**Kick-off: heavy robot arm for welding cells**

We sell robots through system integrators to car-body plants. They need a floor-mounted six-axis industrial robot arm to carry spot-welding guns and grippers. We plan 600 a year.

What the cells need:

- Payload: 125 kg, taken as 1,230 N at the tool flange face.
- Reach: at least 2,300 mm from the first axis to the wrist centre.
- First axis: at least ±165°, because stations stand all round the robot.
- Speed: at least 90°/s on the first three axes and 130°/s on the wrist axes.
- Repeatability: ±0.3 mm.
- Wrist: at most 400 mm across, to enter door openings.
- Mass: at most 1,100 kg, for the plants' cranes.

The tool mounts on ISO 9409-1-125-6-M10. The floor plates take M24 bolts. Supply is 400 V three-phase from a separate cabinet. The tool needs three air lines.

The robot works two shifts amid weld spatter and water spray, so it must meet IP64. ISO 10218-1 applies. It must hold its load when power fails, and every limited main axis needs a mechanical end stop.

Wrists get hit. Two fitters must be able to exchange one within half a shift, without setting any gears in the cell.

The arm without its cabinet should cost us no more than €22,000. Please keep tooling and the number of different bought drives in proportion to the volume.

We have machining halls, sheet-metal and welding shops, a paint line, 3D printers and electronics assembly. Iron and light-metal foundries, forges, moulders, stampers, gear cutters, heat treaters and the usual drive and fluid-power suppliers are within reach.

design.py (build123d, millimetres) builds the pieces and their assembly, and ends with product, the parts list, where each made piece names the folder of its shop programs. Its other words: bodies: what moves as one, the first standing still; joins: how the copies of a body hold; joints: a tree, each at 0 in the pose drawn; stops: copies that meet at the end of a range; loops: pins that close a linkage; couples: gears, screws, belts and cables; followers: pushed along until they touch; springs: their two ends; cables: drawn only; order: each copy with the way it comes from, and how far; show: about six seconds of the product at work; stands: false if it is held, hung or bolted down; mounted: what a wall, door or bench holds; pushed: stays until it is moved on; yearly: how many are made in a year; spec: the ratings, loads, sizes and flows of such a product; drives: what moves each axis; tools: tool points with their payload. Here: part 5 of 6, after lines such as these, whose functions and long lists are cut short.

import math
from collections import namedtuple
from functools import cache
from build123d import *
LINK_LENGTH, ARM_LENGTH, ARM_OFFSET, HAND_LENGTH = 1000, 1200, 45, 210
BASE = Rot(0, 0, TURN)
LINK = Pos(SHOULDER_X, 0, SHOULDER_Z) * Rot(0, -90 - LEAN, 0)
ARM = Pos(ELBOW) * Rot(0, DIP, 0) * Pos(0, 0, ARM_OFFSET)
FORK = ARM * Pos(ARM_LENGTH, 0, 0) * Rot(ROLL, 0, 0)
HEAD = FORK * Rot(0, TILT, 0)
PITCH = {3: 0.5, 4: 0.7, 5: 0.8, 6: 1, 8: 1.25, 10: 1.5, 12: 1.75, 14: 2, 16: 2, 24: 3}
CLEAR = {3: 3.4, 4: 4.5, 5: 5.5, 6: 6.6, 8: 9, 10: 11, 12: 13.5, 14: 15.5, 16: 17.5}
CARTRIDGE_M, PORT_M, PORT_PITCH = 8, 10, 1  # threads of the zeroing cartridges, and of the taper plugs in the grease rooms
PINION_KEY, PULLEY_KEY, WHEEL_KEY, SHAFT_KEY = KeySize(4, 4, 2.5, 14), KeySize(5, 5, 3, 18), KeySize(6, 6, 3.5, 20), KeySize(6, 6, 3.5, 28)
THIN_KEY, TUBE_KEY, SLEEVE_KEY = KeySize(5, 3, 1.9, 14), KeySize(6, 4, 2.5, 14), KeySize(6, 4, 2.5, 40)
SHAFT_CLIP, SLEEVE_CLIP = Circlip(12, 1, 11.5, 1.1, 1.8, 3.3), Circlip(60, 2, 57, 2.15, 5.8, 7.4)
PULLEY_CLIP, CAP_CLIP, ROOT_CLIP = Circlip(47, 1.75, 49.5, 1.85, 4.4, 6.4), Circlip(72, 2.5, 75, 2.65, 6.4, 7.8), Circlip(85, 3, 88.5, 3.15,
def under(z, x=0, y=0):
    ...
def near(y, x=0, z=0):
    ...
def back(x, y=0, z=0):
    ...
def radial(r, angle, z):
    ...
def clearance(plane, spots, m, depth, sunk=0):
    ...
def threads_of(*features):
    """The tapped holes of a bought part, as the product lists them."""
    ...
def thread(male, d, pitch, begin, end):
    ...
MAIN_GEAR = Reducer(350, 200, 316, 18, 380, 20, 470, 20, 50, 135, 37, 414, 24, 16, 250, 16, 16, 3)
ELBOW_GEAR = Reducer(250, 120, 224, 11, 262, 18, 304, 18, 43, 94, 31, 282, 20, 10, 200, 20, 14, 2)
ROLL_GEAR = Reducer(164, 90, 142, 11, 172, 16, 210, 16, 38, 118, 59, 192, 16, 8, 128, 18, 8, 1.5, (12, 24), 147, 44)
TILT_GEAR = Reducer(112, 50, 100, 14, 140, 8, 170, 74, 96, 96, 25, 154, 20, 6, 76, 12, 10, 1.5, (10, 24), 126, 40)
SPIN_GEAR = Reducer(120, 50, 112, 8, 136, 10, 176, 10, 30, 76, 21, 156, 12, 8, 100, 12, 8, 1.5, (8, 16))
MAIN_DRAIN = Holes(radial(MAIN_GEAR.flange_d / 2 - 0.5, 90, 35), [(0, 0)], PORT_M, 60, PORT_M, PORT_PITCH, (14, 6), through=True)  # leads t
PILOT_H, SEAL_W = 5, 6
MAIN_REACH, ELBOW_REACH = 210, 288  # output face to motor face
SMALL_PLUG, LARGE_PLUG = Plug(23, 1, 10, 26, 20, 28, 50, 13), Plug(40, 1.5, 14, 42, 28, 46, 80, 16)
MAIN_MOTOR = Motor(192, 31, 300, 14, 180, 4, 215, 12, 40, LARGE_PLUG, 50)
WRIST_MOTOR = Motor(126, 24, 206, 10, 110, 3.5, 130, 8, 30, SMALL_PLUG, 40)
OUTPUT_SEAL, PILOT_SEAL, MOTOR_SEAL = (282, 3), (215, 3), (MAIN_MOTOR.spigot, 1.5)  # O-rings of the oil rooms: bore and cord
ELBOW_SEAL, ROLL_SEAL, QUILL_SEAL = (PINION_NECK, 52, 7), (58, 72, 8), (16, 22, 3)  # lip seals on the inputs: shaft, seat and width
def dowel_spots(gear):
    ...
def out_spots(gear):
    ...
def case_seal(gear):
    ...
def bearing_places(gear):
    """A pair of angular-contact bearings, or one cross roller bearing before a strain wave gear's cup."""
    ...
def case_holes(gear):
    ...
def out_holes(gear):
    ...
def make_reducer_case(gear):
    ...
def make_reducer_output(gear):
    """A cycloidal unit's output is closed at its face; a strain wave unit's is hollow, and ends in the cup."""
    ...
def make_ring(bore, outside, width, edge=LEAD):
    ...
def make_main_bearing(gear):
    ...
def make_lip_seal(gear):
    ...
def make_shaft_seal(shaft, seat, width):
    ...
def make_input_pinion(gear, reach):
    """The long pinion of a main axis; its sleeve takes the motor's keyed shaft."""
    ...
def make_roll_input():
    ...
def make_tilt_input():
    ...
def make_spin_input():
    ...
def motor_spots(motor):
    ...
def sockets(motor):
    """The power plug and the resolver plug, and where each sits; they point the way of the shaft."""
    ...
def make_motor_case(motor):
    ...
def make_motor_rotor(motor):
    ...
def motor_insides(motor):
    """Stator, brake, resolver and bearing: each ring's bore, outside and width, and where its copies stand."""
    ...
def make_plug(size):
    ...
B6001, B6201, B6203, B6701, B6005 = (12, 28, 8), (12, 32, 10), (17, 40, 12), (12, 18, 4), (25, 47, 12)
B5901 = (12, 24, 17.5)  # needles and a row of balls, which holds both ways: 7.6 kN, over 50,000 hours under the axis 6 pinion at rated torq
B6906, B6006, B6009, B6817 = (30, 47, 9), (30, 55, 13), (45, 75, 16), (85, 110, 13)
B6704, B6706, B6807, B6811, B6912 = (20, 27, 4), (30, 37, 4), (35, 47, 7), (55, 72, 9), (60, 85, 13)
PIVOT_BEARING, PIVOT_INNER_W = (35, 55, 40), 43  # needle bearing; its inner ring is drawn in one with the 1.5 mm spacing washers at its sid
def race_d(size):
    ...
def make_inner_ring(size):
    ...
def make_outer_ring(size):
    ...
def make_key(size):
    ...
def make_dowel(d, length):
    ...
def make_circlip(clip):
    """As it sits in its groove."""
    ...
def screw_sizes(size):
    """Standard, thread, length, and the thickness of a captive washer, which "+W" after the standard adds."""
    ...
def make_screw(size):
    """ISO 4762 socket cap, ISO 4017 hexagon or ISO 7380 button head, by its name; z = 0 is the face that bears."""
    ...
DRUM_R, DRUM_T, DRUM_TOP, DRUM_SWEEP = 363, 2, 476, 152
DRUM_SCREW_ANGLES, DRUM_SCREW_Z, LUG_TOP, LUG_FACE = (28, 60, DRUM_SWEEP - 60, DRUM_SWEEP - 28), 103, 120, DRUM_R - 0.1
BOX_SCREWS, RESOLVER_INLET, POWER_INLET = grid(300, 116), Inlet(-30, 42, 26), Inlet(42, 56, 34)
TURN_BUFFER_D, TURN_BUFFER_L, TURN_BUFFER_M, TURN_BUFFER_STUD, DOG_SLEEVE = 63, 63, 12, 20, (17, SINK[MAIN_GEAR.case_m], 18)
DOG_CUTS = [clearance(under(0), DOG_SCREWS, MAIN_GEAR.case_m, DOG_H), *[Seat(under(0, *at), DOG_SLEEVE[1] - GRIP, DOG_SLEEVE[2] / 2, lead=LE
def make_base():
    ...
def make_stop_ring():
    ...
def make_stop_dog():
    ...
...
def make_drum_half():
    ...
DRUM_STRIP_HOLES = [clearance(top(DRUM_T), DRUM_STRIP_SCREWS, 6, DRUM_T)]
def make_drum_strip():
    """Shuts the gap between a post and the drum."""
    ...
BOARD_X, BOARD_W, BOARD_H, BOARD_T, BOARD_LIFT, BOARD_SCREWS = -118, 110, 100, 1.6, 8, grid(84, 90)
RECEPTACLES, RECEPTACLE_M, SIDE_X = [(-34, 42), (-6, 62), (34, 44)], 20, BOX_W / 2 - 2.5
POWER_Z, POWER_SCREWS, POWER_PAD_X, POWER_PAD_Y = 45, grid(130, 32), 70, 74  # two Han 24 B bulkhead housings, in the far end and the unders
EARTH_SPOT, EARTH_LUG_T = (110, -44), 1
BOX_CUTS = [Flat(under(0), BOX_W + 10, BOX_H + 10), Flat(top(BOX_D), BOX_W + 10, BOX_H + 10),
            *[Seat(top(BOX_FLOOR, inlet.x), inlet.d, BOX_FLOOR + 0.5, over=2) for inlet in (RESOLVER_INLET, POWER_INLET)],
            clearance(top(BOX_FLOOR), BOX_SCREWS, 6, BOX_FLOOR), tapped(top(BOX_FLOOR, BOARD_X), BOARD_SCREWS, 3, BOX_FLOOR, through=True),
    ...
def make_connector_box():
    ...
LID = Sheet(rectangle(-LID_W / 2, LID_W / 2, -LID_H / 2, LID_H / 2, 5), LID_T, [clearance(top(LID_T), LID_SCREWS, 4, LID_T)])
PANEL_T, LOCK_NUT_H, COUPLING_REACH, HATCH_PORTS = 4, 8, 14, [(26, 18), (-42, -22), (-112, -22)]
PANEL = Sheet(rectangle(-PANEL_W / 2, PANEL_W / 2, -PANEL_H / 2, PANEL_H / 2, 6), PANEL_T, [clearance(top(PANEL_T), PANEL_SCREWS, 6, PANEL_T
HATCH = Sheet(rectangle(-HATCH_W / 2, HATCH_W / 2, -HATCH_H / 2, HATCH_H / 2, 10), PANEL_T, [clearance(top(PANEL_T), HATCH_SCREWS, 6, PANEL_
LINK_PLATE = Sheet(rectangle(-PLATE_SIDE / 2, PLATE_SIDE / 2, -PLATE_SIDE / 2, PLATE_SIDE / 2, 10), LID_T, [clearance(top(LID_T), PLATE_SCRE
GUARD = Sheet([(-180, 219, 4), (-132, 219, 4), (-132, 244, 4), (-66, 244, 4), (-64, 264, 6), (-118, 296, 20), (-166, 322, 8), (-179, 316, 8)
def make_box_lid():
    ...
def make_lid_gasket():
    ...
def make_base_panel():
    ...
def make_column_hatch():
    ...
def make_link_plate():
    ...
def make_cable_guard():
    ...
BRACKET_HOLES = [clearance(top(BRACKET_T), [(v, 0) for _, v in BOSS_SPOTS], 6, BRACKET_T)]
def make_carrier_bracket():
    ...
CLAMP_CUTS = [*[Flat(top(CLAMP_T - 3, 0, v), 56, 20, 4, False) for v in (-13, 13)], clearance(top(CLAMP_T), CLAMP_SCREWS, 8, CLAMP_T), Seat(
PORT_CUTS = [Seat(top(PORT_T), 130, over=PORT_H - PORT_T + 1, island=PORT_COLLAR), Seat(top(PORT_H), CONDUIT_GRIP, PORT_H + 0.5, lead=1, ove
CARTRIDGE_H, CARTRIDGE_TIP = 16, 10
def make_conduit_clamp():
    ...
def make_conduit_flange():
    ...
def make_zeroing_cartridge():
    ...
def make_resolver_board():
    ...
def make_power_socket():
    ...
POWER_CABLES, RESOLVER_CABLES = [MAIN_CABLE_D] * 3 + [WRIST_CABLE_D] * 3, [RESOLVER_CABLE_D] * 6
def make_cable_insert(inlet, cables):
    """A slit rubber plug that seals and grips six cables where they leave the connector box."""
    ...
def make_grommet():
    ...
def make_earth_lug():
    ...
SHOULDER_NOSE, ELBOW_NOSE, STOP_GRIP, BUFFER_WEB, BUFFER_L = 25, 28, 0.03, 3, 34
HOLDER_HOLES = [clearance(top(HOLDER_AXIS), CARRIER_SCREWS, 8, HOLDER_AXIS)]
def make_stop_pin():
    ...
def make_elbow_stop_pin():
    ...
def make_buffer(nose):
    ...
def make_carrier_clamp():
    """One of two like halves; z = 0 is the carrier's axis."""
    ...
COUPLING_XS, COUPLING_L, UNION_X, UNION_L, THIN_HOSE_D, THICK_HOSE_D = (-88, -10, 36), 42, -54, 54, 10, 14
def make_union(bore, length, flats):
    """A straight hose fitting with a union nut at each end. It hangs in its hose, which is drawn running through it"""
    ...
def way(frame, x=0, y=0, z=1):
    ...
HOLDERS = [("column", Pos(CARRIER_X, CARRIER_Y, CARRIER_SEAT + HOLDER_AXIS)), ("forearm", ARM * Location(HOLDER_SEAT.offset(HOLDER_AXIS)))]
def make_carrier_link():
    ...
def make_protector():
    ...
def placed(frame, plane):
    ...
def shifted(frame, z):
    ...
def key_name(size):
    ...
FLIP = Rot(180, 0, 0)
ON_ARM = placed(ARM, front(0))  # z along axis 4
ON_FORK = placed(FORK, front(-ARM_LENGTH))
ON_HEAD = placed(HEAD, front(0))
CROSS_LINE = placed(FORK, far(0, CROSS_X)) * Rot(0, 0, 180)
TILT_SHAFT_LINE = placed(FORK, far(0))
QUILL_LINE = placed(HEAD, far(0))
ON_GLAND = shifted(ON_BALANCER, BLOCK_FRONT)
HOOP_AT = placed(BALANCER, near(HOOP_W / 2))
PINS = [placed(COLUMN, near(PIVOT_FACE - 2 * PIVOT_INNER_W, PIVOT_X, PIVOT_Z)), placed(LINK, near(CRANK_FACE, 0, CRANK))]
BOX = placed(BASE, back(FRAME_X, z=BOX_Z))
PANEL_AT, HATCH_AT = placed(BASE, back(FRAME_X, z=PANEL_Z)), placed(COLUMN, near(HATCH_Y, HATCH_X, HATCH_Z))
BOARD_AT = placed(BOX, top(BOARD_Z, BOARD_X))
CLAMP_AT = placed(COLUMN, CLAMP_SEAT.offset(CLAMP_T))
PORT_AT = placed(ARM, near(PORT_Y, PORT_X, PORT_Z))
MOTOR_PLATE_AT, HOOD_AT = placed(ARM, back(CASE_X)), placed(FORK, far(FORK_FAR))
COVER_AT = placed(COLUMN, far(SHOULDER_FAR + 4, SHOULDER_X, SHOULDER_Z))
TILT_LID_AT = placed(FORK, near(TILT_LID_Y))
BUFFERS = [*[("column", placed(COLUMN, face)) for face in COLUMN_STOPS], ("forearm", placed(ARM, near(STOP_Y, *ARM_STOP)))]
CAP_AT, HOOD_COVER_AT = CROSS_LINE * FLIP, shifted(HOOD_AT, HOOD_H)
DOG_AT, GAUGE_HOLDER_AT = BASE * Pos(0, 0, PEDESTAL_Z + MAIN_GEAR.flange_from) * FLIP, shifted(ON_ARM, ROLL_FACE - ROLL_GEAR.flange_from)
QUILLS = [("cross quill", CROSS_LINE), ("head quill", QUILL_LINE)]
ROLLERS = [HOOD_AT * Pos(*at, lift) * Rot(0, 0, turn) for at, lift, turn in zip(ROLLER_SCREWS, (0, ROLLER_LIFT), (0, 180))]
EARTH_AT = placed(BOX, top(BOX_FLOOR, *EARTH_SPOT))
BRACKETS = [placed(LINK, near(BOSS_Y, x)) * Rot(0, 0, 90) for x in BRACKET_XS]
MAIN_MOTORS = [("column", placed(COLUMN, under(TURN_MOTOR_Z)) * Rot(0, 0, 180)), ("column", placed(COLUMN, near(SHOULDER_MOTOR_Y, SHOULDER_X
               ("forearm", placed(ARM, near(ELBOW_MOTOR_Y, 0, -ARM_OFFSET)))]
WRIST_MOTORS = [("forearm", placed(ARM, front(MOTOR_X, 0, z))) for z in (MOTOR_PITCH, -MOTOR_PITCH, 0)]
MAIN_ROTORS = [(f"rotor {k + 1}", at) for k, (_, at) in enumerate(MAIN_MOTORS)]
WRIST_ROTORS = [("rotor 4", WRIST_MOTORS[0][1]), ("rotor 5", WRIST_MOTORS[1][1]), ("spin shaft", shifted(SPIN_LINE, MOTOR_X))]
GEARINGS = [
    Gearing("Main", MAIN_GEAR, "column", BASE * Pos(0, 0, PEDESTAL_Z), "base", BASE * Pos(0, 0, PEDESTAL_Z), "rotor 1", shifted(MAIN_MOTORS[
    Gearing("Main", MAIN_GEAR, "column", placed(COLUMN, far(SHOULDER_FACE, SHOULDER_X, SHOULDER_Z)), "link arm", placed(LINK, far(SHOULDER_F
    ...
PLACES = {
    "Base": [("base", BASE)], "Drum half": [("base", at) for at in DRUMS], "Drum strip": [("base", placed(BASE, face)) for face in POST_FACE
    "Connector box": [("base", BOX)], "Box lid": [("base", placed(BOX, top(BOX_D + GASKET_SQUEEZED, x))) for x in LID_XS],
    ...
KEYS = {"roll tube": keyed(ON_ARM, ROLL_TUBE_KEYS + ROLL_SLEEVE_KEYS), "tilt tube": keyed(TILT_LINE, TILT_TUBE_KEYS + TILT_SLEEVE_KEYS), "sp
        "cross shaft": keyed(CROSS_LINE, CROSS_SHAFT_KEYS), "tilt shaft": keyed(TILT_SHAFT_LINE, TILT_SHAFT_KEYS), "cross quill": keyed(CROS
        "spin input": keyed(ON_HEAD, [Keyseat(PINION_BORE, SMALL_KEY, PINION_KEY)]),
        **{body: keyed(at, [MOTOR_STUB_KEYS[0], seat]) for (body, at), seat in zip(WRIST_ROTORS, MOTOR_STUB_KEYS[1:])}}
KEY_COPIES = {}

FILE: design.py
for body, keys in KEYS.items():
    for name, at in keys:
        PLACES.setdefault(name, []).append((body, at))
        KEY_COPIES.setdefault(body, []).append(f"{name}-{len(PLACES[name])}")
PLACES["Lock nut"] = [(body, shifted(at, -PANEL_T) * FLIP) for body, at in PLACES["Air coupling"]]

# Dowels: size, body, the frame of the joint face, and their spots in it; each is pressed halfway into the piece named
DOWELS = [*[(unit.gear.dowel, unit.output, unit.output_at, dowel_spots(unit.gear), host) for unit, host in zip(GEARINGS[3:], ("Roll reducer output-1", "Swivel head-1", "Spin reducer output-1"))],
          (HOOD_DOWEL, "fork", HOOD_AT, HOOD_DOWELS, "Wrist fork-1"), (PLATE_DOWEL, "forearm", MOTOR_PLATE_AT, PLATE_DOWELS, "Forearm-1")]
for (d, length), body, face, spots, _ in DOWELS:
    PLACES[f"Dowel {d}x{length}"] = [(body, face * Pos(*at, -length / 2)) for at in spots]

# Ball bearings: the bodies of the inner and the outer ring, and the place
BEARINGS = {
    "6009": (B6009, [("roll tube", "forearm", shifted(ON_ARM, x)) for x in (ROLL_BEARING_X, FRONT_BEARING_X)]),
    "6906": (B6906, [("tilt tube", "roll tube", shifted(ON_ARM, TILT_BEARING_X))]),
    "6706": (B6706, [("tilt tube", "roll tube", shifted(ON_ARM, TUBE_BEARING_X))]),
    "6912": (B6912, [("roll tube", "forearm", shifted(ON_ARM, ROOT_BEARING_X))]),
    "6811": (B6811, [("roll tube", "fork", shifted(ON_ARM, CUP_BEARING_X))]),
    "6807": (B6807, [("tilt tube", "roll tube", shifted(ON_ARM, TILT_SLEEVE_BEARING_X))]),
    "6704": (B6704, [("spin shaft", "tilt tube", shifted(ON_FORK, SPIN_SPLINE.mouth))]),
    "6006": (B6006, [("tilt tube", "fork", shifted(ON_FORK, ROLL_FACE + PILOT_H - B6006[2]))]),
    "6701": (B6701, [("spin shaft", "tilt tube", shifted(ON_FORK, STEADY_X))]),
    "5901": (B5901, [("spin shaft", "tilt tube", shifted(ON_FORK, STUB_BEARING_X))]),
    "6203": (B6203, [("cross shaft", "fork", shifted(CROSS_LINE, CROSS_NEAR))]),
    "6001": (B6001, [("tilt shaft", "fork", shifted(TILT_SHAFT_LINE, LID_BEARING_Y))]),
    "6201": (B6201, [(body, "fork", shifted(line, HOOD_BEARING_Y)) for body, line in (("cross shaft", CROSS_LINE), ("tilt shaft", TILT_SHAFT_LINE))]),
    "6005": (B6005, [(body, outer, shifted(line, y)) for (body, line), outer in zip(QUILLS, ("fork", "head")) for y in QUILL_BEARINGS]),
    "6817": (B6817, [("head", "fork", shifted(QUILL_LINE, CARTRIDGE_END - B6817[2]))])}
for number, (_, rows) in BEARINGS.items():
    PLACES[f"Bearing {number} inner"] = [(inner, at) for inner, _, at in rows]
    PLACES[f"Bearing {number} outer"] = [(outer, at) for _, outer, at in rows]
PIVOT_RINGS = [("column", "cylinder", shifted(PINS[0], -k * PIVOT_INNER_W)) for k in (2, 1)] + [("link arm", "rod", placed(LINK, near(BALANCER_Y + PIVOT_INNER_W / 2, 0, CRANK)))]
PLACES["Pivot bearing inner"] = [(inner, at) for inner, _, at in PIVOT_RINGS]
PLACES["Pivot bearing outer"] = [(outer, shifted(at, (PIVOT_INNER_W - PIVOT_BEARING[2]) / 2)) for _, outer, at in PIVOT_RINGS]

for unit in GEARINGS:
    for part, rows in (("case", [(unit.case, unit.case_at)]), ("output", [(unit.output, unit.output_at)]), ("input", [(unit.input, unit.input_at)]),
                       ("bearing", [(unit.case, shifted(unit.case_at, z)) for z in bearing_places(unit.gear)]), ("seal", [(unit.case, shifted(unit.case_at, unit.gear.nose))])):
        PLACES.setdefault(f"{unit.name} reducer {part}", []).extend(rows)
    seal_z = unit.gear.flange_from - unit.gear.cord / 2 if unit.gear is TILT_GEAR else unit.gear.flange_to + unit.gear.cord / 2
    PLACES.setdefault("Case seal" if unit.gear is MAIN_GEAR else f"{unit.name} case seal", []).append((unit.case, shifted(unit.case_at, seal_z)))

for kind, motor, cases, rotors, power in (("Main", MAIN_MOTOR, MAIN_MOTORS, MAIN_ROTORS, "Main power plug"), ("Wrist", WRIST_MOTOR, WRIST_MOTORS, WRIST_ROTORS, "Power plug")):
    PLACES[f"{kind} motor case"], PLACES[f"{kind} motor rotor"] = cases, rotors
    for part, (_, zs) in motor_insides(motor).items():
        PLACES[f"{kind} motor {part}"] = [(body, shifted(at, z)) for body, at in cases for z in zs]
    for plug, (_, socket) in zip((power, "Resolver plug"), sockets(motor)):
        PLACES.setdefault(plug, []).extend((body, placed(at, socket)) for body, at in cases)


def heads(frame, holes, turned_round=False):
    """Where the screws' heads bear on a set of clearance holes."""
    down = holes.depth if turned_round else holes.sink[1] if holes.sink else 0
    return [placed(frame, holes.plane) * Pos(u, v, -down) * (FLIP if turned_round else Location()) for u, v in holes.spots]


def motor_heads(motor, at):
    return heads(at, clearance(under(-motor.flange), motor_spots(motor), motor.screw, motor.flange))


def without(places, taken):
    """The places of a bolt circle that longer screws don't take."""
    return [at for at in places if all((at.position - other.position).cross(way(at)).length > 1 for other in taken)]


DOG_HEADS, GAUGE_HOLDER_HEADS = heads(DOG_AT, DOG_CUTS[0], True), heads(GAUGE_HOLDER_AT, GAUGE_HOLDER_HOLES[0])

# Each set of screws: size, body, places. Cap screws and bolts are class 10.9; these, and the threads of rod and pins, are set with threadlocker
SCREW_SETS = {
    "turn output": ("ISO4762 M16x150", "base", heads(GEARINGS[0].output_at, out_holes(MAIN_GEAR))),
    "shoulder output": ("ISO4762 M16x150", "link arm", heads(GEARINGS[1].output_at, out_holes(MAIN_GEAR))),
    "turn case": ("ISO4762 M16x45", "column", without(heads(GEARINGS[0].case_at, case_holes(MAIN_GEAR)), DOG_HEADS)),
    "dog": ("ISO4762 M16x150", "column", DOG_HEADS),
    "shoulder case": ("ISO4762 M16x45", "column", heads(GEARINGS[1].case_at, case_holes(MAIN_GEAR))),
    "elbow output": ("ISO4762+W M14x60", "link arm", [placed(LINK, near(RECESS_Y, LINK_LENGTH)) * Pos(*s) for s in out_spots(ELBOW_GEAR)]),
    **{f"motor {k + 1}": ("ISO4762 M12x30", body, motor_heads(MAIN_MOTOR, at)) for k, (body, at) in enumerate(MAIN_MOTORS)},
    "elbow case": ("ISO4762 M10x45", "forearm", heads(GEARINGS[2].case_at, case_holes(ELBOW_GEAR))),
    "neck": ("ISO4017+W M10x45", "forearm", heads(ON_ARM, NECK_HOLES[0], True)),
    "root": ("ISO4762+W M10x35", "forearm", heads(ON_ARM, ROOT_HOLES[0], True)),
    **{f"buffer {k + 1}": ("ISO7380 M8x16", body, [shifted(at, STOP_OUT + BUFFER_WEB)]) for k, (body, at) in enumerate(BUFFERS)},
    "roll case": ("ISO4762 M8x40", "forearm", without(heads(GEARINGS[3].case_at, case_holes(ROLL_GEAR)), GAUGE_HOLDER_HEADS)),
    "gauge holder": ("ISO4762 M8x45", "forearm", GAUGE_HOLDER_HEADS),
    "fork": ("ISO4762+W M8x40", "fork", heads(FORK, FORK_BOLTS[0], True)),
    "tilt output": ("ISO4762 M10x60", "head", heads(GEARINGS[4].output_at, out_holes(TILT_GEAR))),
    "clamp": ("ISO4762 M8x90", "column", heads(CLAMP_AT, CLAMP_CUTS[2])),
    **{f"{body} holder": ("ISO4762 M8x110", body, heads(at, HOLDER_HOLES[0])) for body, at in HOLDERS},
    "motor flange": ("ISO4762 M8x30", "column", heads(COVER_AT, COVER_CUTS[-1])),
    "tool flange": ("ISO4762 M8x30", "flange", heads(ON_HEAD, TOOL_FLANGE_HOLES[0])),
    "gland": ("ISO4762 M8x30", "cylinder", heads(ON_GLAND, GLAND_HOLES[0])),
    "motor plate": ("ISO4762 M8x25", "forearm", heads(MOTOR_PLATE_AT, MOTOR_PLATE_CUTS[-1])),
    **{f"motor {k + 4}": ("ISO4762 M8x22", body, motor_heads(WRIST_MOTOR, at)) for k, (body, at) in enumerate(WRIST_MOTORS)},
    "spin case": ("ISO4762 M8x25", "head", heads(GEARINGS[5].case_at, case_holes(SPIN_GEAR))),
    "hoop foot": ("ISO4762 M8x16", "cylinder", heads(HOOP_AT, HOOP_HOLES[0])),
    "hoop leg": ("ISO4762 M8x16", "cylinder", heads(HOOP_AT, HOOP_HOLES[1])),
    "tilt lid": ("ISO4762 M6x40", "fork", heads(TILT_LID_AT, TILT_LID_HOLES[0])),
    "jacks": ("ISO4762 M6x40", "forearm", [head for holes in JACK_HOLES for head in heads(MOTOR_PLATE_AT, holes)]),
    **{f"roller {k + 1}": (size, "fork", [shifted(at, ROLLER_GRIP)]) for k, (size, at) in enumerate(zip(("ISO4762 M6x25", "ISO4762 M6x50"), ROLLERS))},
    "retainer": ("ISO4762+W M6x16", "forearm", [placed(ARM, back(ROLL_BEARING_X, 0, z)) for z in (RETAINER_Z, -RETAINER_Z)]),
    "earth": ("ISO4762 M6x8", "base", [shifted(EARTH_AT, EARTH_LUG_T)]),
    "box": ("ISO4762 M6x18", "base", heads(BOX, BOX_CUTS[4])),
    "conduit flange": ("ISO4762 M6x18", "forearm", heads(PORT_AT, PORT_CUTS[-1])),
    **{f"drum {k + 1}": ("ISO7380 M6x12", "base", [placed(BASE, radial(DRUM_R + DRUM_T, side * a, DRUM_SCREW_Z)) for a in DRUM_SCREW_ANGLES]) for k, side in enumerate((1, -1))},
    "drum strips": ("ISO7380 M6x12", "base", [head for _, at in PLACES["Drum strip"] for head in heads(at, DRUM_STRIP_HOLES[0])]),
    "panel": ("ISO7380 M6x12", "base", heads(PANEL_AT, PANEL.holes[0])),
    "hatch": ("ISO7380 M6x12", "column", heads(HATCH_AT, HATCH.holes[0])),
    "brackets": ("ISO7380 M6x12", "link arm", [head for at in BRACKETS for head in heads(at, BRACKET_HOLES[0])]),
    "guard": ("ISO7380 M6x12", "forearm", heads(PLACES["Cable guard"][0][1], GUARD.holes[0], True)),
    "hood cover": ("ISO7380 M6x12", "fork", heads(HOOD_COVER_AT, HOOD_COVER.holes[0])),
    "cross cartridge": ("ISO4762 M5x25", "fork", heads(CROSS_LINE, CARTRIDGE_HOLES[0])),
    "head cartridge": ("ISO4762 M5x25", "head", heads(QUILL_LINE, CARTRIDGE_HOLES[0])),
    "hood": ("ISO4762 M5x16", "fork", heads(HOOD_AT, HOOD_BOLTS, True)),
    "lids": ("ISO7380 M4x12", "base", [head for _, at in PLACES["Box lid"] for head in heads(at, LID.holes[0])]),
    **{name.lower(): ("ISO7380 M4x10", "base", [PLACES[name][0][1] * Pos(u, v, 4) for u, v in POWER_SCREWS]) for name in ("Power socket", "Wrist power socket")},
    "nose pad": ("ISO7380 M4x6", "head", heads(HEAD, NOSE_PAD_HOLES)),
    "link plate": ("ISO7380 M4x10", "link arm", heads(PLACES["Link plate"][0][1], LINK_PLATE.holes[0])),
    "board": ("ISO4762 M3x16", "base", [BOARD_AT * Pos(u, v, BOARD_T) for u, v in BOARD_SCREWS])}


def screw_name(size):
    standard, m, length, washer = screw_sizes(size)
    return {"ISO4762": "Cap screw", "ISO4017": "Hex bolt", "ISO7380": "Button screw"}[standard] + f" M{m}x{length}" + " with washer" * bool(washer)


SCREW_COPIES = {}
for title, (size, body, spots) in SCREW_SETS.items():
    rows = PLACES.setdefault(screw_name(size), [])
    SCREW_COPIES[title] = [f"{screw_name(size)}-{len(rows) + k + 1}" for k in range(len(spots))]
    rows += [(body, at) for at in spots]


def copies(name, piece):
    return [at * piece for _, at in PLACES[name]]


def screws(size):
    return copies(screw_name(size), make_screw(size))


def keys_of(size):
    return copies(key_name(size), make_key(size))


def dowels(size):
    return copies("Dowel {}x{}".format(*size), make_dowel(*size))


def motor_ring(kind, motor, part):
    return copies(f"{kind} motor {part}", make_ring(*motor_insides(motor)[part][0]))


if __name__ == "__main__":
    assembly = Compound(children=[
        *copies("Base", make_base()),  # Base
        *copies("Drum half", make_drum_half()),  # Drum half
        *copies("Drum strip", make_drum_strip()),  # Drum strip
        *copies("Connector box", make_connector_box()),  # Connector box
        *copies("Box lid", make_box_lid()),  # Box lid
        *copies("Base panel", make_base_panel()),  # Base panel
        *copies("Resolver board", make_resolver_board()),  # Resolver board
        *copies("Column", make_column()),  # Column
        *copies("Column hatch", make_column_hatch()),  # Column hatch
        *copies("Motor flange", make_motor_flange()),  # Motor flange
        *copies("Conduit clamp", make_conduit_clamp()),  # Conduit clamp
        *copies("Zeroing cartridge", make_zeroing_cartridge()),  # Zeroing cartridge
        *copies("Link arm", make_link_arm()),  # Link arm
        *copies("Link plate", make_link_plate()),  # Link plate
        *copies("Carrier bracket", make_carrier_bracket()),  # Carrier bracket
        *copies("Forearm", make_forearm()),  # Forearm
        *copies("Motor plate", make_motor_plate()),  # Motor plate
        *copies("Conduit flange", make_conduit_flange()),  # Conduit flange
        *copies("Cable guard", make_cable_guard()),  # Cable guard
        *copies("Wrist neck", make_wrist_neck()),  # Wrist neck
        *copies("Wrist root", make_wrist_root()),  # Wrist root
        *copies("Wrist fork", make_wrist_fork()),  # Wrist fork
        *copies("Belt hood", make_belt_hood()),  # Belt hood
        *copies("Hood cover", make_hood_cover()),  # Hood cover
        *copies("Tilt lid", make_tilt_lid()),  # Tilt lid
        *copies("Bearing cap", make_bearing_cap()),  # Bearing cap
        *copies("Swivel head", make_swivel_head()),  # Swivel head
        *copies("Tool flange", make_tool_flange()),  # Tool flange
        *copies("Bearing cartridge", make_bearing_cartridge()),  # Bearing cartridge
        *copies("Quill", make_quill()),  # Quill
        *copies("Roll tube", make_roll_tube()),  # Roll tube
        *copies("Tilt tube", make_tilt_tube()),  # Tilt tube
        *copies("Spin shaft", make_spin_shaft()),  # Spin shaft
        *copies("Spin stub", make_spin_stub()),  # Spin stub
        *copies("Roll sleeve", make_roll_sleeve()),  # Roll sleeve
        *copies("Tilt sleeve", make_tilt_sleeve()),  # Tilt sleeve
        *copies("Spin sleeve", make_spin_sleeve()),  # Spin sleeve
        *copies("Cross shaft", make_cross_shaft()),  # Cross shaft
        *copies("Tilt shaft", make_tilt_shaft()),  # Tilt shaft
        *copies("Motor pulley", make_motor_pulley()),  # Motor pulley
        *copies("Roll pulley", make_roll_pulley()),  # Roll pulley
        *copies("Tilt pulley", make_tilt_pulley()),  # Tilt pulley
        *copies("Quill pulley", make_quill_pulley()),  # Quill pulley
        *copies("Cross pulley", make_cross_pulley()),  # Cross pulley
        *copies("Rear eye", make_rear_eye()),  # Rear eye
        *copies("Cylinder barrel", make_cylinder_barrel()),  # Cylinder barrel
        *copies("Manifold", make_manifold()),  # Manifold
        *copies("Gland", make_gland()),  # Gland
        *copies("Guard hoop", make_guard_hoop()),  # Guard hoop
        *copies("Piston", make_piston()),  # Piston
        *copies("Piston rod", make_piston_rod()),  # Piston rod
        *copies("Rod eye", make_rod_eye()),  # Rod eye
        *copies("Rear pin", make_rear_pin()),  # Rear pin
        *copies("Crank pin", make_crank_pin()),  # Crank pin
        *copies("Stop pin", make_stop_pin()),  # Stop pin
        *copies("Elbow stop pin", make_elbow_stop_pin()),  # Elbow stop pin
        *copies("Stop ring", make_stop_ring()),  # Stop ring
        *copies("Stop dog", make_stop_dog()),  # Stop dog
        *copies("Gauge holder", make_gauge_holder()),  # Gauge holder
        *copies("Motor slide", make_motor_slide()),  # Motor slide
        *copies("Motor stub", make_motor_stub()),  # Motor stub
        *copies("Taper plug", make_taper_plug()),  # Taper plug
        *copies("Bumper", make_bumper()),  # Bumper
        *copies("Oil plug", make_oil_plug()),  # Oil plug
        *copies("Lock nut", make_lock_nut()),  # Lock nut
        *copies("Lid gasket", make_lid_gasket()),  # Lid gasket
        *copies("Earth lug", make_earth_lug()),  # Earth lug
        *copies("Grommet", make_grommet()),  # Grommet
        *copies("Tension roller", make_tension_roller()),  # Tension roller
        *copies("Accumulator", make_accumulator()),  # Accumulator
        *copies("Gauge", make_gauge()),  # Gauge
        *copies("Bellows", make_bellows()),  # Bellows
        *copies("Bellows cuff", make_bellows_cuff()),  # Bellows cuff
        *copies("Collar clip", make_band_clip(COLLAR_CLIP_D)),  # Collar clip
        *copies("Cuff clip", make_band_clip(CUFF_D)),  # Cuff clip
        *copies("Buffer", make_buffer(SHOULDER_NOSE)),  # Buffer
        *copies("Elbow buffer", make_buffer(ELBOW_NOSE)),  # Elbow buffer
        *copies("Turn buffer", make_turn_buffer()),  # Turn buffer
        *copies("Dowel sleeve", make_ring(*DOG_SLEEVE)),  # Dowel sleeve
        *copies("Power socket", make_power_socket()),  # Power socket
        *copies("Wrist power socket", make_power_socket()),  # Wrist power socket
        *copies("Carrier clamp", make_carrier_clamp()),  # Carrier clamp
        *copies("Carrier link", make_carrier_link()),  # Carrier link
        *copies("Protector", make_protector()),  # Protector
        *copies("Stub spacer", make_spacer("Stub spacer")),  # Stub spacer
        *copies("Tube spacer", make_spacer("Tube spacer")),  # Tube spacer
        *copies("Quill spacer", make_spacer("Quill spacer")),  # Quill spacer
        *copies("Cross spacer", make_spacer("Cross spacer")),  # Cross spacer
        *copies("Pulley spacer", make_spacer("Pulley spacer")),  # Pulley spacer
        *copies("Belt spacer", make_spacer("Belt spacer")),  # Belt spacer
        *copies("Hood ring", make_ring(*HOOD_RING, 0.1)),  # Hood ring
        *copies("Wave spring", make_wave_spring()),  # Wave spring
        *copies("Cap shim", make_ring(CAP_SHIM[0], CAP_SHIM[1] - 0.1, CAP_SHIM[2], 0.1)),  # Cap shim
        *copies("End cover", make_end_cover()),  # End cover
        *copies("Circlip 12", make_circlip(SHAFT_CLIP)),  # Circlip 12
        *copies("Circlip 47", make_circlip(PULLEY_CLIP)),  # Circlip 47
        *copies("Circlip 60", make_circlip(SLEEVE_CLIP)),  # Circlip 60
        *copies("Circlip 72", make_circlip(CAP_CLIP)),  # Circlip 72
        *copies("Circlip 85", make_circlip(ROOT_CLIP)),  # Circlip 85
        *keys_of(PINION_KEY),  # Key 4x4x14
        *keys_of(PULLEY_KEY),  # Key 5x5x18
        *keys_of(WHEEL_KEY),  # Key 6x6x20
        *keys_of(SHAFT_KEY),  # Key 6x6x28
        *keys_of(THIN_KEY),  # Key 5x3x14
        *keys_of(TUBE_KEY),  # Key 6x4x14
        *keys_of(SLEEVE_KEY),  # Key 6x4x40
        *dowels(ROLL_GEAR.dowel),  # Dowel 12x24
        *dowels(TILT_GEAR.dowel),  # Dowel 10x24
        *dowels(SPIN_GEAR.dowel),  # Dowel 8x16
        *dowels(HOOD_DOWEL),  # Dowel 5x16
        *dowels(PLATE_DOWEL),  # Dowel 6x20
        *copies("Case seal", make_o_ring(*case_seal(MAIN_GEAR))),  # Case seal
        *copies("Elbow case seal", make_o_ring(*case_seal(ELBOW_GEAR))),  # Elbow case seal
        *copies("Roll case seal", make_o_ring(*case_seal(ROLL_GEAR))),  # Roll case seal
        *copies("Tilt case seal", make_o_ring(*case_seal(TILT_GEAR))),  # Tilt case seal
        *copies("Spin case seal", make_o_ring(*case_seal(SPIN_GEAR))),  # Spin case seal
        *copies("Output seal", make_o_ring(*OUTPUT_SEAL)),  # Output seal
        *copies("Pilot seal", make_o_ring(*PILOT_SEAL)),  # Pilot seal
        *copies("Elbow shaft seal", make_shaft_seal(*ELBOW_SEAL)),  # Elbow shaft seal
        *copies("Roll shaft seal", make_shaft_seal(*ROLL_SEAL)),  # Roll shaft seal
        *copies("Quill seal", make_shaft_seal(*QUILL_SEAL)),  # Quill seal
        *copies("Flange seal", make_o_ring(*COVER_SEAL)),  # Flange seal
        *copies("Motor seal", make_o_ring(*MOTOR_SEAL)),  # Motor seal
        *copies("Spigot seal", make_o_ring(*SPIGOT_SEAL)),  # Spigot seal
        *copies("Power cable insert", make_cable_insert(POWER_INLET, POWER_CABLES)),  # Power cable insert
        *copies("Resolver cable insert", make_cable_insert(RESOLVER_INLET, RESOLVER_CABLES)),  # Resolver cable insert
        *copies("Steady ring", make_steady_ring()),  # Steady ring
        *copies("Roller spacer", make_ring(CLEAR[6], ROLLER_FOOT_D, ROLLER_LIFT)),  # Roller spacer
        *copies("Hose coupling", make_union(THIN_HOSE_D, COUPLING_L, 17)),  # Hose coupling
        *copies("Hose union", make_union(THICK_HOSE_D, UNION_L, 24)),  # Hose union
        *copies("Spring pin", make_ring(2.4, STUB_PIN + 0.1, SPIN_D - 2, 0.3)),  # Spring pin
        *copies("Board spacer", make_ring(3.2, 6, BOARD_LIFT, 0.2)),  # Board spacer
        *copies("Signal socket", make_fitting(RECEPTACLE_M, 8, 25, 5, 23, 24)),  # Signal socket
        *copies("Air coupling", make_fitting(PLUG_M, COUPLING_REACH, 21, 8, 17, 22, 20, 36)),  # Air coupling
        *copies("Grease nipple", make_fitting(8, 5.5, 9, 3, 4.5, 6, 6.5, 9.5)),  # Grease nipple
        *copies("Charging valve", make_fitting(PLUG_M, 10, 27, 12, 22, 40, 28, 58)),  # Charging valve
        *copies("Test coupling", make_fitting(PLUG_M, 10, 19, 8, 14, 22, 18, 36)),  # Test coupling
        *copies("Bore seal", make_o_ring(*BORE_SEAL)),  # Bore seal
        *copies("Rod seal", make_rod_seal()),  # Rod seal
        *copies("Wiper", make_wiper()),  # Wiper
        *copies("Piston seal", make_piston_seal()),  # Piston seal
        *copies("Rod guide", make_guide_band(ROD_D + 2 * GUIDE_T, ROD_D + 0.06)),  # Rod guide
        *copies("Piston guide", make_guide_band(BORE_D - 2 * GUIDE_T, BORE_D - 0.06)),  # Piston guide
        *copies("Motor belt", make_belt(MOTOR_PITCH)),  # Motor belt
        *copies("Wrist belt", make_belt(-CROSS_X)),  # Wrist belt
        *copies("Large bevel pinion", make_bevel(LARGE_BEVEL, TILT_SEAT_D, THIN_KEY, False, 48)),  # Large bevel pinion
        *copies("Large bevel wheel", make_bevel(LARGE_BEVEL, WHEEL_BORE, WHEEL_KEY, True)),  # Large bevel wheel
        *copies("Small bevel pinion", make_bevel(SMALL_BEVEL, PINION_BORE, PINION_KEY, False)),  # Small bevel pinion
        *copies("Small bevel wheel", make_bevel(SMALL_BEVEL, QUILL_D, TUBE_KEY, True)),  # Small bevel wheel
        *copies("Pivot bearing inner", make_ring(PIVOT_BEARING[0], race_d(PIVOT_BEARING), PIVOT_INNER_W)),  # Pivot bearing inner
        *copies("Pivot bearing outer", make_ring(race_d(PIVOT_BEARING) + 0.04, *PIVOT_BEARING[1:])),  # Pivot bearing outer
        *copies("Power plug", make_plug(SMALL_PLUG)),  # Power plug
        *copies("Main power plug", make_plug(LARGE_PLUG)),  # Main power plug
        *copies("Resolver plug", make_plug(SMALL_PLUG)),  # Resolver plug
        *copies("Main reducer case", make_reducer_case(MAIN_GEAR)),  # Main reducer case
        *copies("Main reducer output", make_reducer_output(MAIN_GEAR)),  # Main reducer output
        *copies("Main reducer input", make_input_pinion(MAIN_GEAR, MAIN_REACH)),  # Main reducer input
        *copies("Main reducer bearing", make_main_bearing(MAIN_GEAR)),  # Main reducer bearing
        *copies("Main reducer seal", make_lip_seal(MAIN_GEAR)),  # Main reducer seal
        *copies("Elbow reducer case", make_reducer_case(ELBOW_GEAR)),  # Elbow reducer case
        *copies("Elbow reducer output", make_reducer_output(ELBOW_GEAR)),  # Elbow reducer output
        *copies("Elbow reducer input", make_input_pinion(ELBOW_GEAR, ELBOW_REACH)),  # Elbow reducer input
        *copies("Elbow reducer bearing", make_main_bearing(ELBOW_GEAR)),  # Elbow reducer bearing
        *copies("Elbow reducer seal", make_lip_seal(ELBOW_GEAR)),  # Elbow reducer seal
        *copies("Roll reducer case", make_reducer_case(ROLL_GEAR)),  # Roll reducer case
        *copies("Roll reducer output", make_reducer_output(ROLL_GEAR)),  # Roll reducer output
        *copies("Roll reducer input", make_roll_input()),  # Roll reducer input
        *copies("Roll reducer bearing", make_main_bearing(ROLL_GEAR)),  # Roll reducer bearing
        *copies("Roll reducer seal", make_lip_seal(ROLL_GEAR)),  # Roll reducer seal
        *copies("Tilt reducer case", make_reducer_case(TILT_GEAR)),  # Tilt reducer case
        *copies("Tilt reducer output", make_reducer_output(TILT_GEAR)),  # Tilt reducer output
        *copies("Tilt reducer input", make_tilt_input()),  # Tilt reducer input
        *copies("Tilt reducer bearing", make_main_bearing(TILT_GEAR)),  # Tilt reducer bearing

        *copies("Tilt reducer seal", make_lip_seal(TILT_GEAR)),  # Tilt reducer seal
        *copies("Spin reducer case", make_reducer_case(SPIN_GEAR)),  # Spin reducer case
        *copies("Spin reducer output", make_reducer_output(SPIN_GEAR)),  # Spin reducer output
        *copies("Spin reducer input", make_spin_input()),  # Spin reducer input
        *copies("Spin reducer bearing", make_main_bearing(SPIN_GEAR)),  # Spin reducer bearing
        *copies("Spin reducer seal", make_lip_seal(SPIN_GEAR)),  # Spin reducer seal
        *copies("Main motor case", make_motor_case(MAIN_MOTOR)),  # Main motor case
        *copies("Main motor rotor", make_motor_rotor(MAIN_MOTOR)),  # Main motor rotor
        *motor_ring("Main", MAIN_MOTOR, "stator"),  # Main motor stator
        *motor_ring("Main", MAIN_MOTOR, "brake"),  # Main motor brake
        *motor_ring("Main", MAIN_MOTOR, "resolver"),  # Main motor resolver
        *motor_ring("Main", MAIN_MOTOR, "bearing"),  # Main motor bearing
        *copies("Wrist motor case", make_motor_case(WRIST_MOTOR)),  # Wrist motor case
        *copies("Wrist motor rotor", make_motor_rotor(WRIST_MOTOR)),  # Wrist motor rotor
        *motor_ring("Wrist", WRIST_MOTOR, "stator"),  # Wrist motor stator
        *motor_ring("Wrist", WRIST_MOTOR, "brake"),  # Wrist motor brake
        *motor_ring("Wrist", WRIST_MOTOR, "resolver"),  # Wrist motor resolver
        *motor_ring("Wrist", WRIST_MOTOR, "bearing"),  # Wrist motor bearing
        *copies("Bearing 6009 inner", make_inner_ring(B6009)),  # Bearing 6009 inner
        *copies("Bearing 6009 outer", make_outer_ring(B6009)),  # Bearing 6009 outer
        *copies("Bearing 6906 inner", make_inner_ring(B6906)),  # Bearing 6906 inner
        *copies("Bearing 6906 outer", make_outer_ring(B6906)),  # Bearing 6906 outer
        *copies("Bearing 6006 inner", make_inner_ring(B6006)),  # Bearing 6006 inner
        *copies("Bearing 6006 outer", make_outer_ring(B6006)),  # Bearing 6006 outer
        *copies("Bearing 5901 inner", make_inner_ring(B5901)),  # Bearing 5901 inner
        *copies("Bearing 5901 outer", make_outer_ring(B5901)),  # Bearing 5901 outer
        *copies("Bearing 6701 inner", make_inner_ring(B6701)),  # Bearing 6701 inner
        *copies("Bearing 6701 outer", make_outer_ring(B6701)),  # Bearing 6701 outer
        *copies("Bearing 6203 inner", make_inner_ring(B6203)),  # Bearing 6203 inner
        *copies("Bearing 6203 outer", make_outer_ring(B6203)),  # Bearing 6203 outer
        *copies("Bearing 6001 inner", make_inner_ring(B6001)),  # Bearing 6001 inner
        *copies("Bearing 6001 outer", make_outer_ring(B6001)),  # Bearing 6001 outer
        *copies("Bearing 6005 inner", make_inner_ring(B6005)),  # Bearing 6005 inner
        *copies("Bearing 6005 outer", make_outer_ring(B6005)),  # Bearing 6005 outer
        *copies("Bearing 6817 inner", make_inner_ring(B6817)),  # Bearing 6817 inner
        *copies("Bearing 6817 outer", make_outer_ring(B6817)),  # Bearing 6817 outer
        *copies("Bearing 6201 inner", make_inner_ring(B6201)),  # Bearing 6201 inner
        *copies("Bearing 6201 outer", make_outer_ring(B6201)),  # Bearing 6201 outer
        *copies("Bearing 6704 inner", make_inner_ring(B6704)),  # Bearing 6704 inner
        *copies("Bearing 6704 outer", make_outer_ring(B6704)),  # Bearing 6704 outer
        *copies("Bearing 6706 inner", make_inner_ring(B6706)),  # Bearing 6706 inner
        *copies("Bearing 6706 outer", make_outer_ring(B6706)),  # Bearing 6706 outer
        *copies("Bearing 6807 inner", make_inner_ring(B6807)),  # Bearing 6807 inner
        *copies("Bearing 6807 outer", make_outer_ring(B6807)),  # Bearing 6807 outer
        *copies("Bearing 6811 inner", make_inner_ring(B6811)),  # Bearing 6811 inner
        *copies("Bearing 6811 outer", make_outer_ring(B6811)),  # Bearing 6811 outer
        *copies("Bearing 6912 inner", make_inner_ring(B6912)),  # Bearing 6912 inner
        *copies("Bearing 6912 outer", make_outer_ring(B6912)),  # Bearing 6912 outer
        *screws("ISO4762 M16x150"),  # Cap screw M16x150
        *screws("ISO4762 M16x45"),  # Cap screw M16x45
        *screws("ISO4762+W M14x60"),  # Cap screw M14x60 with washer
        *screws("ISO4762 M12x30"),  # Cap screw M12x30
        *screws("ISO4762 M10x45"),  # Cap screw M10x45
        *screws("ISO4017+W M10x45"),  # Hex bolt M10x45 with washer
        *screws("ISO4762+W M10x35"),  # Cap screw M10x35 with washer
        *screws("ISO7380 M8x16"),  # Button screw M8x16
        *screws("ISO4762 M8x40"),  # Cap screw M8x40
        *screws("ISO4762+W M8x40"),  # Cap screw M8x40 with washer
        *screws("ISO4762 M8x45"),  # Cap screw M8x45
        *screws("ISO4762 M10x60"),  # Cap screw M10x60
        *screws("ISO4762 M8x90"),  # Cap screw M8x90
        *screws("ISO4762 M8x110"),  # Cap screw M8x110
        *screws("ISO4762 M8x30"),  # Cap screw M8x30
        *screws("ISO4762 M8x25"),  # Cap screw M8x25
        *screws("ISO4762 M8x22"),  # Cap screw M8x22
        *screws("ISO4762 M8x16"),  # Cap screw M8x16
        *screws("ISO4762 M6x40"),  # Cap screw M6x40
        *screws("ISO4762 M6x25"),  # Cap screw M6x25
        *screws("ISO4762 M6x50"),  # Cap screw M6x50
        *screws("ISO4762 M6x8"),  # Cap screw M6x8
        *screws("ISO4762+W M6x16"),  # Cap screw M6x16 with washer
        *screws("ISO4762 M6x18"),  # Cap screw M6x18
        *screws("ISO7380 M6x12"),  # Button screw M6x12
        *screws("ISO4762 M5x25"),  # Cap screw M5x25
        *screws("ISO4762 M5x16"),  # Cap screw M5x16
        *screws("ISO7380 M4x12"),  # Button screw M4x12
        *screws("ISO7380 M4x10"),  # Button screw M4x10
        *screws("ISO7380 M4x6"),  # Button screw M4x6
        *screws("ISO4762 M3x16"),  # Cap screw M3x16
    ])


# ================================================================ product
ORANGE, BLACK, STEEL = "#e8762c paint", "black paint", "steel"
A356, AL6061, DC01, C45, ALLOY, S355 = "aluminium A356", "aluminium 6061-T6", "steel DC01", "steel C45", "alloy steel 42CrMo4", "structural steel S355"
# The foundry heat treats its A356 to T6, which is no step here
# The lids of the wrist, the hatch and the panel are bedded in sealant, which is not drawn
MADE = {
    "Base": ("ductile iron", ORANGE), "Drum half": (DC01, BLACK), "Drum strip": (DC01, BLACK), "Connector box": (A356, BLACK), "Box lid": (DC01, BLACK), "Base panel": ("mild steel S235", BLACK), "Resolver board": ("FR4", "green plastic"),
    "Column": (A356, ORANGE), "Column hatch": ("mild steel S235", ORANGE), "Motor flange": (A356, ORANGE), "Conduit clamp": (AL6061, ORANGE), "Zeroing cartridge": ("free-cutting steel 11SMnPb30", ORANGE),
    "Link arm": (A356, ORANGE), "Link plate": (DC01, "#38383a paint"), "Carrier bracket": (DC01, BLACK), "Forearm": (A356, ORANGE), "Motor plate": (AL6061, "dark grey paint"), "Conduit flange": (AL6061, ORANGE),
    "Cable guard": ("mild steel S235", "dark grey paint"), "Wrist neck": (A356, ORANGE), "Wrist root": (A356, ORANGE), "Wrist fork": (A356, ORANGE), "Belt hood": (A356, ORANGE), "Tilt lid": (AL6061, ORANGE),
    "Bearing cap": (AL6061, "aluminium"), "Swivel head": (A356, ORANGE), "Tool flange": (ALLOY, "blackened steel"), "Bearing cartridge": (C45, STEEL), "Quill": (C45, STEEL),
    "Roll tube": (C45, STEEL), "Tilt tube": (C45, STEEL), "Spin shaft": (ALLOY, STEEL), "Spin stub": (ALLOY, STEEL), "Cross shaft": (ALLOY, STEEL), "Tilt shaft": (ALLOY, STEEL),
    **{f"{kind} pulley": ("aluminium 7075-T6", "aluminium") for kind in ("Motor", "Roll", "Tilt", "Quill", "Cross")},
    "Rear eye": (S355, BLACK), "Cylinder barrel": (S355, BLACK), "Manifold": (S355, BLACK), "Gland": ("ductile iron", "blackened steel"), "Guard hoop": ("mild steel S235", BLACK),
    "Piston": ("phosphor bronze", "bronze"), "Piston rod": (C45, "chrome"), "Rod eye": (C45, "blackened steel"), **{f"{kind} pin": (ALLOY, "blackened steel") for kind in ("Rear", "Crank", "Stop")},
    "Stop ring": ("ductile iron", "blackened steel"), "Stop dog": (S355, "blackened steel"), "Gauge holder": (AL6061, ORANGE), "Motor slide": (S355, "blackened steel"), "Motor stub": (ALLOY, STEEL),
    "Roll sleeve": (C45, STEEL), "Tilt sleeve": (C45, STEEL), "Spin sleeve": (ALLOY, STEEL), "Hood cover": (DC01, ORANGE), "Elbow stop pin": (ALLOY, "blackened steel")}


def bought(name, material, finish, grams, threads=()):
    return {"bought": name, "material": material, "finish": finish, "grams": grams, **({"threads": list(threads)} if threads else {})}


def fitting(name, material, finish, grams, m, pitch, reach):
    return bought(name, material, finish, grams, [thread(True, m, pitch, 0, -reach)])


PIECES = {name: {"folder": name.lower().replace(" ", "_"), "material": material, "finish": finish} for name, (material, finish) in MADE.items()}
PIECES["Piston"]["threads"] = [thread(False, ROD_THREAD, 2, 0, PISTON_L - ROD_SPIGOT_L - 1)]
PIECES["Piston rod"]["threads"] = [thread(True, ROD_THREAD, 2, -ROD_SPIGOT_L - RELIEF_L, 2 - PISTON_L), thread(True, ROD_THREAD, 2, ROD_L + RELIEF_L, ROD_L + ROD_TIP)]
for name, shank, oilways in (("Rear pin", REAR_SHANK, REAR_OILWAYS), ("Crank pin", PIN_SHANK, CRANK_OILWAYS)):
    PIECES[name]["threads"] = [thread(True, PIN_THREAD, PITCH[PIN_THREAD], -shank - RELIEF_L, -shank - PIN_TIP), *threads_of(*pin_holes(oilways))]
PIECES["Zeroing cartridge"]["threads"] = [thread(True, CARTRIDGE_M, PITCH[CARTRIDGE_M], -2.5, -CARTRIDGE_TIP)]
for name, features in (("Rod eye", ROD_EYE_CUTS), ("Column", COLUMN_CUTS + COLUMN_JIG), ("Link arm", LINK_CUTS + LINK_JIG), ("Gauge holder", GAUGE_HOLDER_ZERO), ("Wrist fork", FORK_CUTS + FORK_JIG), ("Swivel head", HEAD_CUTS + HEAD_JIG)):
    PIECES[name]["threads"] = threads_of(*features)
for size, _, _ in SCREW_SETS.values():
    standard, m, length, washer = screw_sizes(size)
    PIECES[screw_name(size)] = {"bought": size, "finish": "blackened steel"}
    if washer:
        PIECES[screw_name(size)] = fitting(f"screw and washer assembly ISO 10644, {standard} M{m} x {length}, class 10.9", "steel", "blackened steel", round(6.2e-3 * m * m * (length + 2 * m)), m, PITCH[m], length - washer)
PIECES["Cap screw M14x60 with washer"]["finish"] = PIECES["Cap screw M6x40"]["finish"] = PIECES["Cap screw M5x16"]["finish"] = PIECES["Button screw M4x6"]["finish"] = ORANGE

# Axes 1 and 2 run in oil. The other four reducers and the bevel gears run in closed rooms, whose grease is changed through the taper plugs.
RATIOS = (180, 180, 180, 120, 120, 75)
for name, title, finish, grams in (  # grams of case, output, input, bearing, seal
        ("Main", "cycloidal reducer 180:1, 4900 Nm, with main bearings and lip seal", "#3a3a3c paint", (33000, 57000, 1600, 2600, 150)),
        ("Elbow", "cycloidal reducer 180:1, 3100 Nm, with main bearings and lip seal", "#3a3a3c paint", (11000, 25000, 1700, 750, 70)),
        ("Roll", "hollow strain wave reducer size 58, 120:1, 1550 Nm mean and 4330 Nm momentary, with cross roller bearing and lip seal", ORANGE, (5300, 5800, 3000, 480, 40)),
        ("Tilt", "strain wave reducer size 50, 120:1, 1050 Nm mean and 2680 Nm momentary, with cross roller bearing and lip seal", STEEL, (2600, 2600, 1900, 600, 35)),
        ("Spin", "cycloidal reducer 75:1, 410 Nm, with main bearings and lip seal", "#3a3a3c paint", (4200, 4700, 390, 280, 25))):
    for part, weight in zip(("case", "output", "input", "bearing", "seal"), grams):
        PIECES[f"{name} reducer {part}"] = bought(title, "rubber FKM" if part == "seal" else "steel", {"case": finish, "seal": "black rubber"}.get(part, STEEL), weight)
for unit in GEARINGS:
    if holes := threads_of(out_holes(unit.gear)):
        PIECES[f"{unit.name} reducer output"]["threads"] = holes
PIECES["Main reducer case"]["threads"] = threads_of(MAIN_DRAIN)
PIECES["Main reducer output"]["finish"] = PIECES["Elbow reducer output"]["finish"] = "blackened steel"
PIECES["Roll reducer output"]["finish"] = ORANGE
for kind, motor, title, grams in (  # grams of case, rotor, stator, brake, resolver, bearing
        ("Main", MAIN_MOTOR, "AC servomotor 400 V 4.9 kW at 3000 rpm, 27 Nm and 21 A at standstill, 72 Nm and 55 A peak, with shaft seal, 24 V brake, resolver and PTC", (7000, 6000, 10000, 2400, 350, 200)),
        ("Wrist", WRIST_MOTOR, "AC servomotor 400 V 2.3 kW at 3000 rpm, 11 Nm and 9 A at standstill, 24 Nm and 20 A peak, hollow shaft, with 24 V brake, resolver and PTC", (3200, 2400, 4200, 1100, 250, 150))):
    for part, finish, weight in zip(("case", "rotor", "stator", "brake", "resolver", "bearing"), ("#2e2e31 paint", STEEL, "copper", "blackened steel", "copper", STEEL), grams):
        PIECES[f"{kind} motor {part}"] = bought(title, "aluminium" if part == "case" else "steel", finish, weight)
    PIECES[f"{kind} motor case"]["threads"] = [{"male": True, "d": plug.thread, "pitch": plug.pitch, "from": list(s.origin), "to": list(s.offset(plug.nose).origin)} for plug, s in sockets(motor)]
for number, ((bore, outside, width), _) in BEARINGS.items():
    grams, title = round(4.4e-3 * (outside ** 2 - bore ** 2) * width), "needle and ball bearing NKIB 5901" if number == "5901" else f"ball bearing {number}-2RS"
    for ring, share in (("inner", 0.35), ("outer", 0.65)):
        PIECES[f"Bearing {number} {ring}"] = bought(f"{title}, {bore} x {outside} x {width}", "steel", STEEL, round(grams * share))
PIECES.update({
    "Pivot bearing inner": bought("needle bearing NAO 35 x 55 x 40, with spacing washers", "steel", STEEL, 120),
    "Pivot bearing outer": bought("needle bearing NAO 35 x 55 x 40, with spacing washers", "steel", STEEL, 240),
    "Spring pin": bought("spring pin ISO 8752 4 x 18", "spring steel", "blackened steel", 1),
    **{key_name(k): bought(f"parallel key DIN 6885-{1 if k.w == k.h else 3} A {k.w} x {k.h} x {k.length}", "steel", STEEL, round(7.3e-3 * k.w * k.h * k.length, 1))
       for k in (PINION_KEY, PULLEY_KEY, WHEEL_KEY, SHAFT_KEY, THIN_KEY, TUBE_KEY, SLEEVE_KEY)},
    **{f"Dowel {d}x{length}": {"bought": f"ISO2338 {d}x{length}", "finish": STEEL} for (d, length), *_ in DOWELS},
    **{name: bought("ground spacer {} x {} x {}".format(*sizes), "steel", STEEL, round(6.2e-3 * (sizes[1] ** 2 - sizes[0] ** 2) * sizes[2], 1)) for name, sizes in SPACERS.items()},
    "Steady ring": bought("rubber bearing sleeve 18 x 22 x 7", "rubber NBR", "black rubber", 1),
    **{name: bought("radial shaft seal {} x {} x {}".format(*sizes), "rubber FKM", "black rubber", grams) for name, sizes, grams in (("Elbow shaft seal", ELBOW_SEAL, 14), ("Roll shaft seal", ROLL_SEAL, 18), ("Quill seal", QUILL_SEAL, 1))},
    "Piston seal": bought("piston seal 63 x 52 x 4.2, for an ISO 7425-1 groove, 400 bar", "TPU", "blue plastic", 4), "Rod seal": bought("rod seal, U-cup 36 x 44 x 5.8, for an ISO 5597 groove, 400 bar", "TPU", "blue plastic", 3),
    "Wiper": bought("rod wiper 36 x 44 x 5", "TPU", "blue plastic", 2),
    **{f"{kind} guide": {**bought(f"guide strip 9.5 x 1.5, for a {d} mm {kind.lower()}", "PTFE", "brown plastic", grams), "flexible": True} for kind, d, grams in (("Rod", ROD_D, 5), ("Piston", BORE_D, 8))},
    "Taper plug": fitting("taper plug DIN 909 M10 x 1", "steel", "zinc steel", 6, PORT_M, PORT_PITCH, 8), "Bumper": fitting("stop buffer 16 x 6 with an M6 stud", "TPU", "black plastic", 4, 6, PITCH[6], 10),
    "Tension roller": bought("eccentric tension roller HTD 8M, 22 teeth, flanged, ball-bearing, for M6", "aluminium", "aluminium", 170), "Roller spacer": bought("spacer sleeve 6.6 x 16 x 24", "steel", "zinc steel", 31),
    "Lid gasket": bought("flat gasket 2 mm, die-cut", "rubber EPDM", "black rubber", 10), "Grommet": bought("slit cable grommet 36 for a 52 hole", "rubber EPDM", "black rubber", 22),
    "Power cable insert": bought("slit cable seal 56, for 3 x 14 and 3 x 9.5", "rubber EPDM", "black rubber", 44), "Resolver cable insert": bought("slit cable seal 42, for 6 x 6", "rubber EPDM", "black rubber", 30),
    "Earth lug": bought("ring terminal M6, 6 mm2", "copper", "zinc steel", 3), "Lock nut": {"bought": "ISO4035 M16x1.5", "finish": "zinc steel"},
    **{name: {"bought": f"ORING {bore:g}x{cord:g}", "material": "rubber NBR"} for name, (bore, cord) in (
        ("Bore seal", BORE_SEAL), ("Spigot seal", SPIGOT_SEAL), ("Case seal", case_seal(MAIN_GEAR)), ("Output seal", OUTPUT_SEAL), ("Pilot seal", PILOT_SEAL), ("Flange seal", COVER_SEAL), ("Motor seal", MOTOR_SEAL),
        *[(f"{unit.name} case seal", case_seal(unit.gear)) for unit in GEARINGS[2:]])},
    "Motor belt": bought("toothed belt HTD 512-8M-20", "rubber CR", "black rubber", 58),
    "Wrist belt": bought("toothed belt HTD 760-8M-20", "rubber CR", "black rubber", 86),
    "Large bevel pinion": bought("hardened mitre gear, module 2, 34 teeth, bore 30", "steel", STEEL, 240),
    "Large bevel wheel": bought("hardened mitre gear, module 2, 34 teeth, bore 20", "steel", STEEL, 350),
    "Small bevel pinion": bought("hardened mitre gear, module 1.5, 30 teeth, bore 12", "steel", STEEL, 115),
    "Small bevel wheel": bought("hardened mitre gear, module 1.5, 30 teeth, bore 25", "steel", STEEL, 70),
    **{name: bought(title, "zinc", "chrome", grams, [thread(False, plug.thread, plug.pitch, 0, plug.nose + 1)]) for name, title, plug, grams in (
        ("Main power plug", "keyed M40 motor plug, 8 poles, 630 V 70 A", LARGE_PLUG, 480), ("Power plug", "keyed M23 motor plug, 8 poles, 630 V 30 A", SMALL_PLUG, 130), ("Resolver plug", "keyed M23 signal plug, 12 poles", SMALL_PLUG, 110))},
    "Power socket": bought("Han 24 B bulkhead socket with gasket, modules for 9 x 70 A and 6 x 16 A, and earth", "aluminium", "grey paint", 520),
    "Wrist power socket": bought("Han 24 B bulkhead socket with gasket, modules for 9 x 40 A and 6 x 16 A, and earth", "aluminium", "grey paint", 450),
    "Signal socket": fitting("keyed M23 panel socket, 12 poles, M20 x 1.5", "zinc", "chrome", 70, RECEPTACLE_M, 1.5, 8),
    "Board spacer": bought("spacer sleeve 3.2 x 6 x 8", "PA6", "white plastic", 0.2),
    "Air coupling": fitting("bulkhead air coupling M16 x 1.5, 10 bar", "brass", "chrome", 70, PLUG_M, PLUG_PITCH, COUPLING_REACH),
    "Hose coupling": bought("straight coupling for 10 mm hose, 10 bar", "stainless steel 304", "chrome", 40),
    "Hose union": bought("straight union for 14 mm hose, 10 bar", "brass", "brass", 110),
    "Oil plug": fitting("screw plug DIN 910 M16 x 1.5 with sealing ring", "steel", "zinc steel", 36, PLUG_M, PLUG_PITCH, 12),
    "Grease nipple": fitting("grease nipple DIN 71412 M8 x 1", "steel", "zinc steel", 4, 8, 1, 5.5),
    "Gauge": fitting("pressure gauge 63 mm, 0 to 250 bar, M16 x 1.5 at the back", "stainless steel 304", "white paint", 210, PLUG_M, PLUG_PITCH, 10),
    "Charging valve": fitting("oil charging valve with relief at 180 bar, M16 x 1.5", "brass", "brass", 140, PLUG_M, PLUG_PITCH, 10),
    "Test coupling": fitting("pressure test coupling M16 x 1.5, 400 bar", "steel", "zinc steel", 60, PLUG_M, PLUG_PITCH, 10),
    "Accumulator": fitting("diaphragm accumulator 3.5 l, 250 bar, nitrogen, M22 x 1.5", "steel", BLACK, 8400, 22, 1.5, 13),
    **{name: bought("rod bellows 36 / 60 x 155, stretching to 330", "rubber NBR", "black rubber", grams) for name, grams in (("Bellows", 110), ("Bellows cuff", 30))},
    **{name: {**bought(f"stepless ear clip {d} x {CLIP_W}, for rubber boots", "stainless steel 304", "chrome", round(d / 4)), "flexible": True} for name, d in (("Collar clip", COLLAR_CLIP_D), ("Cuff clip", CUFF_D))},
    **{name: bought(f"stop buffer 42 x 34, cap for a {nose} mm pin", "TPU", "#c9642a plastic", grams) for name, nose, grams in (("Buffer", SHOULDER_NOSE, 36), ("Elbow buffer", ELBOW_NOSE, 30))},
    "Turn buffer": fitting("polyurethane stop buffer 63 x 63 with an M12 stud, 1.4 kJ at 95 kN", "TPU", "#c9642a plastic", 290, TURN_BUFFER_M, PITCH[TURN_BUFFER_M], TURN_BUFFER_STUD),
    "Dowel sleeve": bought("hardened dowel sleeve 17 x 26 m6 x 18", "steel", STEEL, 43),
    **{f"Circlip {clip.d}": {**bought(f"circlip DIN {471 if clip.floor < clip.d else 472} {clip.d} x {clip.t}", "spring steel", "blackened steel", round(0.022 * clip.d * clip.band * clip.t, 1)), "flexible": True}
       for clip in (SHAFT_CLIP, PULLEY_CLIP, SLEEVE_CLIP, CAP_CLIP, ROOT_CLIP)},
    "Cap shim": bought("shim ring DIN 988 56 x 72, picked from 0.5 to 1.5", "steel", STEEL, 12), "Hood ring": bought("ground spacer 26 x 31.8 x 2.9", "steel", STEEL, 6),
    "Wave spring": {**bought("wave spring for a 32 mm bearing, 0.4 thick, 60 N at 3 mm", "spring steel", "blackened steel", 1), "flexible": True},
    "End cover": bought("bore sealing cap 80 x 8, rubber on steel", "rubber NBR", "#3c4452 plastic", 45),
